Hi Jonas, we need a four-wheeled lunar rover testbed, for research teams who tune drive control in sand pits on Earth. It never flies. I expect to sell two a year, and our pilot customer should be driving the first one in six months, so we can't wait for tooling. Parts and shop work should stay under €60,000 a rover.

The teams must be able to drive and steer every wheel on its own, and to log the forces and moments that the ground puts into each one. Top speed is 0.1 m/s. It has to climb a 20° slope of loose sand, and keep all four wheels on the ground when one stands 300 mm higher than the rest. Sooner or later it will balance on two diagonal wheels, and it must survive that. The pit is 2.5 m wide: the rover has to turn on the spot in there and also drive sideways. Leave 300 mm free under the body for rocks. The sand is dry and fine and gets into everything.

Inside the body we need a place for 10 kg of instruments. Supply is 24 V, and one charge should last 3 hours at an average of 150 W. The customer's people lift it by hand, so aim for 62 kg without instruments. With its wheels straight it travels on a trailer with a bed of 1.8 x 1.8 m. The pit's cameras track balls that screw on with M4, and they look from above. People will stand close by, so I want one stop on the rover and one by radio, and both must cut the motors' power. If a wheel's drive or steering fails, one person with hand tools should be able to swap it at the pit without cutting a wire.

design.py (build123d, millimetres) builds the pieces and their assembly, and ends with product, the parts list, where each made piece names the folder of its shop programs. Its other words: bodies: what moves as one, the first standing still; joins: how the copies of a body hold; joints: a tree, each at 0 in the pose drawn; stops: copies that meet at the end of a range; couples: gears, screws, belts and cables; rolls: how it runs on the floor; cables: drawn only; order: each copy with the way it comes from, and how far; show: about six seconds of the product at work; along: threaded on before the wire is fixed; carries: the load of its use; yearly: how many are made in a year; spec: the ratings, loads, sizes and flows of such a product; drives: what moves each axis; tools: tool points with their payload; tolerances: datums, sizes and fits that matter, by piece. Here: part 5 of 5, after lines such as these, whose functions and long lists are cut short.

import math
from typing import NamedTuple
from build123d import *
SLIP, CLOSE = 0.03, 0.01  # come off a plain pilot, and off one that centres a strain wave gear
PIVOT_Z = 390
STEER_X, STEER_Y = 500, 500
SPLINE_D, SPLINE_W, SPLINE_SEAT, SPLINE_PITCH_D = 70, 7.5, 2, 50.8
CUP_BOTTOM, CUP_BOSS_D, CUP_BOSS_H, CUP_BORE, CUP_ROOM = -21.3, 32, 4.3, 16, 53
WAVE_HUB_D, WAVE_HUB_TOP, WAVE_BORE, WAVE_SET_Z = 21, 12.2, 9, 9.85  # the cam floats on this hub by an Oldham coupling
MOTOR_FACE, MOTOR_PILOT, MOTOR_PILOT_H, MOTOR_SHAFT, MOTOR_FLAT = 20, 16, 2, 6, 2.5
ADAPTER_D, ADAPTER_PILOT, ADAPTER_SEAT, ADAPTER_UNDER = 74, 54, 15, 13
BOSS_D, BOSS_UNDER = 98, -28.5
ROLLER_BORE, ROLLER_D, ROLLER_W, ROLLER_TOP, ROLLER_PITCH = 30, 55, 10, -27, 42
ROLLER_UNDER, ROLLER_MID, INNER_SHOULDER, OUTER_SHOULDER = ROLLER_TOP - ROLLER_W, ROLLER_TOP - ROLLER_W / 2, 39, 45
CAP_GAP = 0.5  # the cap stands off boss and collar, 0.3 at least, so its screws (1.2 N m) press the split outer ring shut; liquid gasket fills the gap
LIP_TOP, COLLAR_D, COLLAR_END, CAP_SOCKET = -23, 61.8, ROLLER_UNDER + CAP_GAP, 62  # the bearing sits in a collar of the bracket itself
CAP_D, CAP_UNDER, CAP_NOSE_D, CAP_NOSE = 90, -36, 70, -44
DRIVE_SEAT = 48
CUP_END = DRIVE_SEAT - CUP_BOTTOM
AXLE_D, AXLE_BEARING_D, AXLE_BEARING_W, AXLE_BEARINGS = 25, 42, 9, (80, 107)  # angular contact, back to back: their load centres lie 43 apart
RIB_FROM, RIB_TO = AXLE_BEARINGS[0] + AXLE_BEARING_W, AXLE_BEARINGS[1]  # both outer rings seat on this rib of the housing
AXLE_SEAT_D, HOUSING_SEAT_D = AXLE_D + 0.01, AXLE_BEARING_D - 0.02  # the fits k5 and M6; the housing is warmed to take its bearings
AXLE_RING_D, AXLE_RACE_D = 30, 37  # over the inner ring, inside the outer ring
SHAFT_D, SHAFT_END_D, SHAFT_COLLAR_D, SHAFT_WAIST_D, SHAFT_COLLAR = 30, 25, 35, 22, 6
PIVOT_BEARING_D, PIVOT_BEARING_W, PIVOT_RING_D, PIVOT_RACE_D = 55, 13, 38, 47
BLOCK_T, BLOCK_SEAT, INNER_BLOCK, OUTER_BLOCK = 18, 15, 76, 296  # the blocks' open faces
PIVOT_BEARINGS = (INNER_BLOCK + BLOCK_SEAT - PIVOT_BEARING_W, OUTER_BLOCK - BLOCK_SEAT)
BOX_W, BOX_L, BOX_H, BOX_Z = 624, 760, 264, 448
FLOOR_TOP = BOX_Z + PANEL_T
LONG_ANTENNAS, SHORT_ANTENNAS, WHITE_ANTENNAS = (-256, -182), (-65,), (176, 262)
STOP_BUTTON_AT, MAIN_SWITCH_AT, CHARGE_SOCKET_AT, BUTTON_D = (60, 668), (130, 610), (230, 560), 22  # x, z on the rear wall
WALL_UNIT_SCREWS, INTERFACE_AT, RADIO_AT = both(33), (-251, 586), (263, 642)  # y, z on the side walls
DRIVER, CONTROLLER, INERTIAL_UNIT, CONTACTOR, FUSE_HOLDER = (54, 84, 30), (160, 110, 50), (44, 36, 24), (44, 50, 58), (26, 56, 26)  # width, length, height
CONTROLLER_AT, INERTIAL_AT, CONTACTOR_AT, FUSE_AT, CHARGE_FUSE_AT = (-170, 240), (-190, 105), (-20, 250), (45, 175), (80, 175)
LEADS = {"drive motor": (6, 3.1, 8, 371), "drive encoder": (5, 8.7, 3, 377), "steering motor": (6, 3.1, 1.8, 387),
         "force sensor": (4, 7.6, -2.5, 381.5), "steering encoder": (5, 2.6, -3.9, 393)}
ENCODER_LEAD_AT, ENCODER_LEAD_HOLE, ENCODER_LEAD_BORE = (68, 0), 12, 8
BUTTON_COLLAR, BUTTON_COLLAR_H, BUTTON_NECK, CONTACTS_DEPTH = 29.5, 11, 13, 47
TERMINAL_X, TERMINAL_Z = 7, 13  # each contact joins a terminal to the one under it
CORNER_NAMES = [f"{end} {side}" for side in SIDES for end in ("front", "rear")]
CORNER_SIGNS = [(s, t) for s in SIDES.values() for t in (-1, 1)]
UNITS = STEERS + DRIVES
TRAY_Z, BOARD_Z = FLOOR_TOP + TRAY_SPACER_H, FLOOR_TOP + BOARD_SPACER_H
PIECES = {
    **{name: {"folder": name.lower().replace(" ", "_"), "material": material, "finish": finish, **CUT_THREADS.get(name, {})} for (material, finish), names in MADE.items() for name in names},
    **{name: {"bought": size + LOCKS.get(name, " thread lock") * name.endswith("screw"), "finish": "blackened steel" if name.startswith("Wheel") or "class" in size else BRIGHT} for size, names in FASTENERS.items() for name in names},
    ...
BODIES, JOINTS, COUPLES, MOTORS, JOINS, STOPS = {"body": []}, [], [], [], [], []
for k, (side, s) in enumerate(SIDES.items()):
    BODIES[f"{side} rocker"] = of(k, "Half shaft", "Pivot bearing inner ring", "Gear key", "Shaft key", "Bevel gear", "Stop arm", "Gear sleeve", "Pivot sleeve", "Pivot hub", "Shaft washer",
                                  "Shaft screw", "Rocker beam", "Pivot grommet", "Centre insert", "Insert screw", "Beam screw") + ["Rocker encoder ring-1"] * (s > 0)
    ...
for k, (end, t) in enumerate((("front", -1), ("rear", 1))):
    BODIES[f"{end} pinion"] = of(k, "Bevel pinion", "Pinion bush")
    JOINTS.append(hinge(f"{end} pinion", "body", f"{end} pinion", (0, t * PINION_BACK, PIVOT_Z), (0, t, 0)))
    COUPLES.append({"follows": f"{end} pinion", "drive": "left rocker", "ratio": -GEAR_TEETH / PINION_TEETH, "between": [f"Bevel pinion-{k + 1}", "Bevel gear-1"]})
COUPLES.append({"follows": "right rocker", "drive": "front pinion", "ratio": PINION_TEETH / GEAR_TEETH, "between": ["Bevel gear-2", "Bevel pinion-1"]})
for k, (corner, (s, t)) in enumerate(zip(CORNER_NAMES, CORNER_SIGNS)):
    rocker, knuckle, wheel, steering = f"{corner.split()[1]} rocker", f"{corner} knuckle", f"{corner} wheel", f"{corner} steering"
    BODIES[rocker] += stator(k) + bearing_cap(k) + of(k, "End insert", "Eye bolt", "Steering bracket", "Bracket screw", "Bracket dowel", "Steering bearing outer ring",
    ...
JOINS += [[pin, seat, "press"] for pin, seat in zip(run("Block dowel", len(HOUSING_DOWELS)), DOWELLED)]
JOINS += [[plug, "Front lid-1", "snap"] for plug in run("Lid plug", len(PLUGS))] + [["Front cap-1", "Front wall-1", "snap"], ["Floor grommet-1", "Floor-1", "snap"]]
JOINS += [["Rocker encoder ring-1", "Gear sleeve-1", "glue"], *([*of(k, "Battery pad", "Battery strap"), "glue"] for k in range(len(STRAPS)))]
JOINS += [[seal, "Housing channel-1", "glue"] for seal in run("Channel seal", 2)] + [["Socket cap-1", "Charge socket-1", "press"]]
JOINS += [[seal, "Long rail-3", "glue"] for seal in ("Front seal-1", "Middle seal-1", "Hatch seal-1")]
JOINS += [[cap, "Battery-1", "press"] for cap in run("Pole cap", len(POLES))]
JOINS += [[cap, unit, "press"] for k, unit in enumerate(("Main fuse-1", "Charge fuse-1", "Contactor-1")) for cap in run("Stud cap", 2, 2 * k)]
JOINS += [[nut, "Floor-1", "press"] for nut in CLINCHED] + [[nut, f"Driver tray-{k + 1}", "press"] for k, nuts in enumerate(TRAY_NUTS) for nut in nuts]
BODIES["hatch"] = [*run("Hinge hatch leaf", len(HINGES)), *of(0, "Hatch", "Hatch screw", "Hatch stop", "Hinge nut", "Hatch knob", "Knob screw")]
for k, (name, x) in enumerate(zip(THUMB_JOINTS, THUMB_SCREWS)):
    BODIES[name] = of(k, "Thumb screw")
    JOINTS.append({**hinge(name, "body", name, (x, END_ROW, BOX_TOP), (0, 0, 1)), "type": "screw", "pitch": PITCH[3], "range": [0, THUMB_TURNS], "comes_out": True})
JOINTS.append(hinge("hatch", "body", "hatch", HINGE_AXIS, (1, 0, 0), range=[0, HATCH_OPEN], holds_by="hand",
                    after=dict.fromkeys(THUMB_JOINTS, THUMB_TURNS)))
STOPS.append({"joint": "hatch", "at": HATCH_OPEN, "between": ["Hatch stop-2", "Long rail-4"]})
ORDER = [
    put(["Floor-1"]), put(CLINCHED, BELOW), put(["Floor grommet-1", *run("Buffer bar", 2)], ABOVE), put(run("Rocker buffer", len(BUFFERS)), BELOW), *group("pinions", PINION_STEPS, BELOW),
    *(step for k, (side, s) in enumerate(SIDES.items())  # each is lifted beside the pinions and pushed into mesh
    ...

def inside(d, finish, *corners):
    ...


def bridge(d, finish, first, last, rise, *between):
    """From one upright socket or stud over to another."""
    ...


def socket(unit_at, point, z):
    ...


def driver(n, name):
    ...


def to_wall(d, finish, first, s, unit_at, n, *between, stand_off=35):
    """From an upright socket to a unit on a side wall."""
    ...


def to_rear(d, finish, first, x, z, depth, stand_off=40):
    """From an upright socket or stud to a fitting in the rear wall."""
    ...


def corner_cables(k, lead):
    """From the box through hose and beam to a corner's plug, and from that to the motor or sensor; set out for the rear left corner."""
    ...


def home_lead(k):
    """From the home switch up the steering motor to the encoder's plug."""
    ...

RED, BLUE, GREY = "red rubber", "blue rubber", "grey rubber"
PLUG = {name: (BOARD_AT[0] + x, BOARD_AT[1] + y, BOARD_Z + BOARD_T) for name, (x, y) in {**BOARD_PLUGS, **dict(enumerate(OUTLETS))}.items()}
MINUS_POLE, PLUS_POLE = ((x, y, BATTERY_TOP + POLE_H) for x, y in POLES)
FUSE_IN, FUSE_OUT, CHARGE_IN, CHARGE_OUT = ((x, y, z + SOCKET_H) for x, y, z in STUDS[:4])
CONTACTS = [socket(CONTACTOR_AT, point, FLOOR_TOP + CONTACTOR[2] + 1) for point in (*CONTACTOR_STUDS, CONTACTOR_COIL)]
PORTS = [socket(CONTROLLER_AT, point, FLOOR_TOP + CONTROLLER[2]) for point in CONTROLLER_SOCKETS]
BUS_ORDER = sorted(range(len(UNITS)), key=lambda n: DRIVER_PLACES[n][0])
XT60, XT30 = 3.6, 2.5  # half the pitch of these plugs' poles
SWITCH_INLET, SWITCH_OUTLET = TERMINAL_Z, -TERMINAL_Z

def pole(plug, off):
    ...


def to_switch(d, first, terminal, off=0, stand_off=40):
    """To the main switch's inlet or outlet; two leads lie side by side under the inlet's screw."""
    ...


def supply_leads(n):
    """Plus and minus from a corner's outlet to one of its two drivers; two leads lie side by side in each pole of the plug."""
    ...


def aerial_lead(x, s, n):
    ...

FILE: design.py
# Supply rails and what hangs on them
# 24 V, 20 A: battery (LiFePO4, 20 Ah, with its own protection) - main fuse 20 A - main switch - power board, 4 mm2. Poles and studs are capped.
# Charging, 10 A, with the switch on or off: battery - main fuse - main switch's inlet - charge fuse 10 A - female socket under a dust cap, 2.5 mm2.
# 24 V motor rail, 20 A: power board - contactor - four corner fuses of 10 A - two drivers each, plus and minus 1 mm2; a driver gives 5 A, 10 A at peak.
#   The controller caps all eight at 16 A together, and the two of a corner at 8 A.
#   What the motors generate goes back to the battery through a diode across the contactor.
# 24 V driver logic, 0.5 A: logic fuse - all eight drivers, and through them encoders and home switches. It stays on in a stop, so no angle is lost.
# 24 V stop loop, 0.4 A: logic fuse - stop button - radio stop contact - 100 ohm precharge of the motor rail, and the contactor's coil with its diode.
#   The controller reads loop and rail, and switches the coil's other end only after a reset, once the rail is charged.
#   When the loop opens, the contactor drops and each driver shorts its motor, which slows the rover to a creep on any slope.
# 12 V, 2 A, from the power board: controller 15 W, and through it the data radio 4 W; radio stop receiver 1 W.
# 5 V, 2 A, from the power board, led through the controller's CAN leads: inertial unit, two force sensor interfaces, rocker encoder.
# Drivers 1 and 2 serve the front left corner (steering, wheel), 3 and 4 the rear left, 5 and 6 the front right, 7 and 8 the rear right. Each has a
# 6 mm motor lead (3 x 0.75 mm2) and a 5 mm lead for encoder and Hall sensors, which also carries the home switch. All eight share one CAN line.
# Each force sensor has a 4 mm lead to the interface on its side. The motors' flying leads end in the corner's two plugs; the harness is drawn in
# from the box with their other halves on it, and the sleeve is wrapped round it afterwards. There are no brakes and no fans.
CABLES = [
    *(part for k in range(4) for lead in LEADS for part in corner_cables(k, lead)), *(home_lead(k) for k in range(4)),
    bridge(4.5, RED, PLUS_POLE, FUSE_IN, 18), bridge(4.5, "black rubber", pole(MINUS_POLE, 2), pole(PLUG["supply"], -XT60), 28),
    to_switch(4.5, FUSE_OUT, SWITCH_INLET, -2), to_switch(3.6, CHARGE_IN, SWITCH_INLET, 2.4), to_switch(4.5, pole(PLUG["supply"], XT60), SWITCH_OUTLET, stand_off=25),
    to_rear(3.6, RED, CHARGE_OUT, CHARGE_SOCKET_AT[0] - 4, CHARGE_SOCKET_AT[1], BUTTON_NECK),
    inside(3.6, "black rubber", pole(MINUS_POLE, -2.4), (*pole(MINUS_POLE, -2.4)[:2], 655), (CHARGE_SOCKET_AT[0] + 4, 300, 655),
           *((CHARGE_SOCKET_AT[0] + 4, y, CHARGE_SOCKET_AT[1]) for y in (320, BOX_L / 2 - BUTTON_NECK))),
    bridge(4.5, RED, pole(PLUG["contactor"], -XT60), CONTACTS[1], 20), bridge(4.5, RED, pole(PLUG["contactor"], XT60), CONTACTS[0], 28),
    *(bridge(1.6, finish, pole(PLUG["coil"], off), pole(CONTACTS[2], off), 36, (190, 300), (10, 300)) for finish, off in ((RED, -1.25), ("black rubber", 1.25))),
    *(to_rear(1.6, "yellow rubber", pole(PLUG["stop"], 2.5 * n), STOP_BUTTON_AT[0] + TERMINAL_X, STOP_BUTTON_AT[1] + TERMINAL_Z * n, CONTACTS_DEPTH - 2, 35) for n in (-1, 1)),
    to_wall(4, GREY, PLUG["radio"], 1, RADIO_AT, 1, stand_off=18), bridge(5, GREY, PLUG["logic"], PORTS[4], 22, (100, 130), (-60, 130)),
    to_wall(5, BLUE, PORTS[0], -1, RADIO_AT, 1, stand_off=24),
    *(lead for n in range(len(UNITS)) for lead in supply_leads(n)),
    bridge(3, GREY, PLUG["drivers"], pole(driver(BUS_ORDER[-1], "logic"), 4), 14, (265, -190)),
    *(bridge(3, GREY, pole(driver(a, "logic"), 4), pole(driver(b, "logic"), -4), 12) for a, b in zip(BUS_ORDER, BUS_ORDER[1:])),
    bridge(4, BLUE, PORTS[1], driver(BUS_ORDER[0], "bus"), 20, (-235, 60)),
    *(bridge(4, BLUE, pole(driver(a, "bus"), 4), pole(driver(b, "bus"), -4), 16) for a, b in zip(BUS_ORDER, BUS_ORDER[1:])),
    bridge(4, BLUE, PORTS[2], socket(INERTIAL_AT, (0, 0), FLOOR_TOP + INERTIAL_UNIT[2]), 16),
    to_wall(4, BLUE, pole(PORTS[3], -6), -1, INTERFACE_AT, 1, (-180, -100)), to_wall(4, BLUE, PORTS[3], 1, INTERFACE_AT, 1, (-165, -205)),
    inside(3, GREY, pole(PORTS[3], 6), (PORTS[3][0] + 6, PORTS[3][1], 520), (-95, 120, 520), (130, 120, 490), (130, ENCODER_LEAD_AT[1], 490),
           (130, ENCODER_LEAD_AT[1], TRAY_Z - 3.5), (*ENCODER_LEAD_AT, TRAY_Z - 3.5), (*ENCODER_LEAD_AT, PIVOT_Z + 39.5)),
    *(aerial_lead(x, -1, n) for x, n in zip(LONG_ANTENNAS + SHORT_ANTENNAS, (3, 2, 0))), *(aerial_lead(x, 1, n) for x, n in zip(WHITE_ANTENNAS, (0, 3))),
]

RUN, SPOT_TURN = 500, math.degrees(math.atan2(STEER_Y, STEER_X))


def steered(*angles):
    return {f"{corner} steering": angle for corner, angle in zip(CORNER_NAMES, angles)}


SHOW = [{"move": {"roll": RUN}, "seconds": 1.8}, {"move": steered(*(s * t * SPOT_TURN for s, t in CORNER_SIGNS)), "seconds": 1.2},
        {"move": steered(*[SPOT_TURN] * 4), "seconds": 1.5}, {"move": steered(0, 0, 0, 0), "seconds": 1}, {"move": {"left rocker": 8}, "seconds": 1}, {"move": {"roll": 0, "left rocker": 0}, "seconds": 1.5}]


def seat(d, z, size, **more):
    return {"at": [d / 2, 0, z], "size": size, **more}


def level(d, z, place):
    return {"at": [0, d / 2, z], "place": place}


CENTRED = 0.02  # each pilot of a strain wave gear; with their play they leave about 0.04 of run-out, which the Oldham hub takes up
K6 = [0, 0.013]  # the width of this fit on a shaft of 30, whose band starts 0.002 higher
CAP_DEPTHS = 0.05  # each of the two depths that set the bearing cap's stand-off

TOLERANCES = {
    "Steering bracket": {"datums": [[0, OUTER_SHOULDER / 2 + 2, ROLLER_TOP], [ROLLER_D / 2, 0, ROLLER_MID]],
                         "features": [seat(ROLLER_D, ROLLER_MID, "H7"), seat(SPLINE_D, SPLINE_SEAT / 2, "H6", position=CENTRED),
                                      level(BOSS_D - 4, BOSS_UNDER, CAP_DEPTHS), level((ROLLER_D + COLLAR_D) / 2, COLLAR_END, 2 * CAP_DEPTHS)]},
    **{cap: {"datums": [[0, OUTER_SHOULDER / 2 + 2, ROLLER_UNDER], [CAP_SOCKET / 2, 0, ROLLER_MID]],
             "features": [seat(CAP_NOSE_D, (CAP_NOSE + CAP_UNDER) / 2, "h9", ra=0.4), level(CAP_SOCKET + 6, BOSS_UNDER - CAP_GAP, CAP_DEPTHS)]} for cap in ("Bearing cap", "Mirrored bearing cap")},
    "Output flange": {"datums": [[0, INNER_SHOULDER / 2 - 2, ROLLER_UNDER], [ROLLER_BORE / 2, 0, ROLLER_MID]],
                      "features": [seat(ROLLER_BORE, ROLLER_MID, "h6"), seat(CUP_BORE - CLOSE, CUP_BOTTOM + 2, "h6", position=CENTRED)]},
    "Spline ring": {"datums": [[CUP_ROOM / 2 + 3, 0, SPLINE_W], [SPLINE_D / 2, 0, SPLINE_W - 2]],
                    "features": [seat(SPLINE_D, SPLINE_W - 2, "H6"), seat(ADAPTER_PILOT, ADAPTER_UNDER, "H6", position=CENTRED)]},
    "Motor adapter": {"datums": [[ADAPTER_D / 2 - 3, 0, ADAPTER_SEAT], [(ADAPTER_PILOT - CLOSE) / 2, 0, ADAPTER_UNDER + 1]],
                      "features": [seat(ADAPTER_PILOT - CLOSE, ADAPTER_UNDER + 1, "h6"), seat(MOTOR_PILOT, MOTOR_FACE - 2, "H6", position=CENTRED)]},
    "Coupling": {"datums": [[WAVE_BORE / 2 + 1, 0, WAVE_HUB_TOP], [MOTOR_SHAFT / 2, 0, SPLINE_W / 2]],
                 "features": [seat(MOTOR_SHAFT, SPLINE_W / 2, "H7"), seat(WAVE_BORE - CLOSE, SPLINE_W / 2, "h6", position=CENTRED)]},
    "Axle housing": {"datums": [[AXLE_RACE_D / 2 + 1, 0, RIB_FROM], [HOUSING_SEAT_D / 2, 0, RIB_FROM - 2]],
                     "features": [seat(HOUSING_SEAT_D, RIB_FROM - 2, "H6"), seat(HOUSING_SEAT_D, RIB_TO + 2, "H6", position=CENTRED / 2),
                                  level(AXLE_RACE_D + 2, RIB_TO, 0.02), seat(SPLINE_D, DRIVE_SEAT - SPLINE_SEAT / 2, "H6", position=CENTRED)]},
    "Inner spacer": {"datums": [[AXLE_RING_D / 2 - 1, 0, RIB_FROM]], "features": [level(AXLE_RING_D - 2, RIB_TO, 0.003)]},
    "Axle": {"datums": [[AXLE_RING_D / 2 - 1, 0, AXLE_BEARINGS[0]], [AXLE_SEAT_D / 2, 0, AXLE_BEARINGS[1]]],
             "features": [seat(AXLE_SEAT_D, AXLE_BEARINGS[1], "h5", ra=0.4), seat(CUP_BORE - CLOSE, CUP_END - 2, "h6", position=CENTRED)]},
    "Bearing block": {"features": [seat(PIVOT_BEARING_D, -BLOCK_SEAT / 2, "H7")]},
    "Half shaft": {"features": [seat(SHAFT_D, z + PIVOT_BEARING_W / 2, K6, ra=0.4) for z in PIVOT_BEARINGS]},
}

product = {
    "name": "Four-wheeled lunar rover testbed",
    "yearly": 2,
    "pieces": PIECES,
    "bodies": BODIES,
    "joins": JOINS,
    "joints": JOINTS,
    "stops": STOPS,
    "couples": COUPLES,
    "drives": MOTORS,
    "rolls": {"along": [0, -1, 0], "wheels": [[f"{corner} wheel", f"Tyre-{k + 1}"] for k, corner in enumerate(CORNER_NAMES)]},
    "cables": CABLES,
    "order": ORDER,
    "show": SHOW,
    "tolerances": TOLERANCES,
    "carries": [{"on": ["Floor-1"], "newtons": 100}],
    "tools": [{"on": "Floor-1", "at": [0, -135, FLOOR_TOP], "payload_kg": 10}],  # instruments in the box
    "spec": {"grams": 62000, "volts": 24, "watts": 150, "run_hours": 3,
             "loads": [{"joint": "left rocker", "newton_metres": 100}]},
}
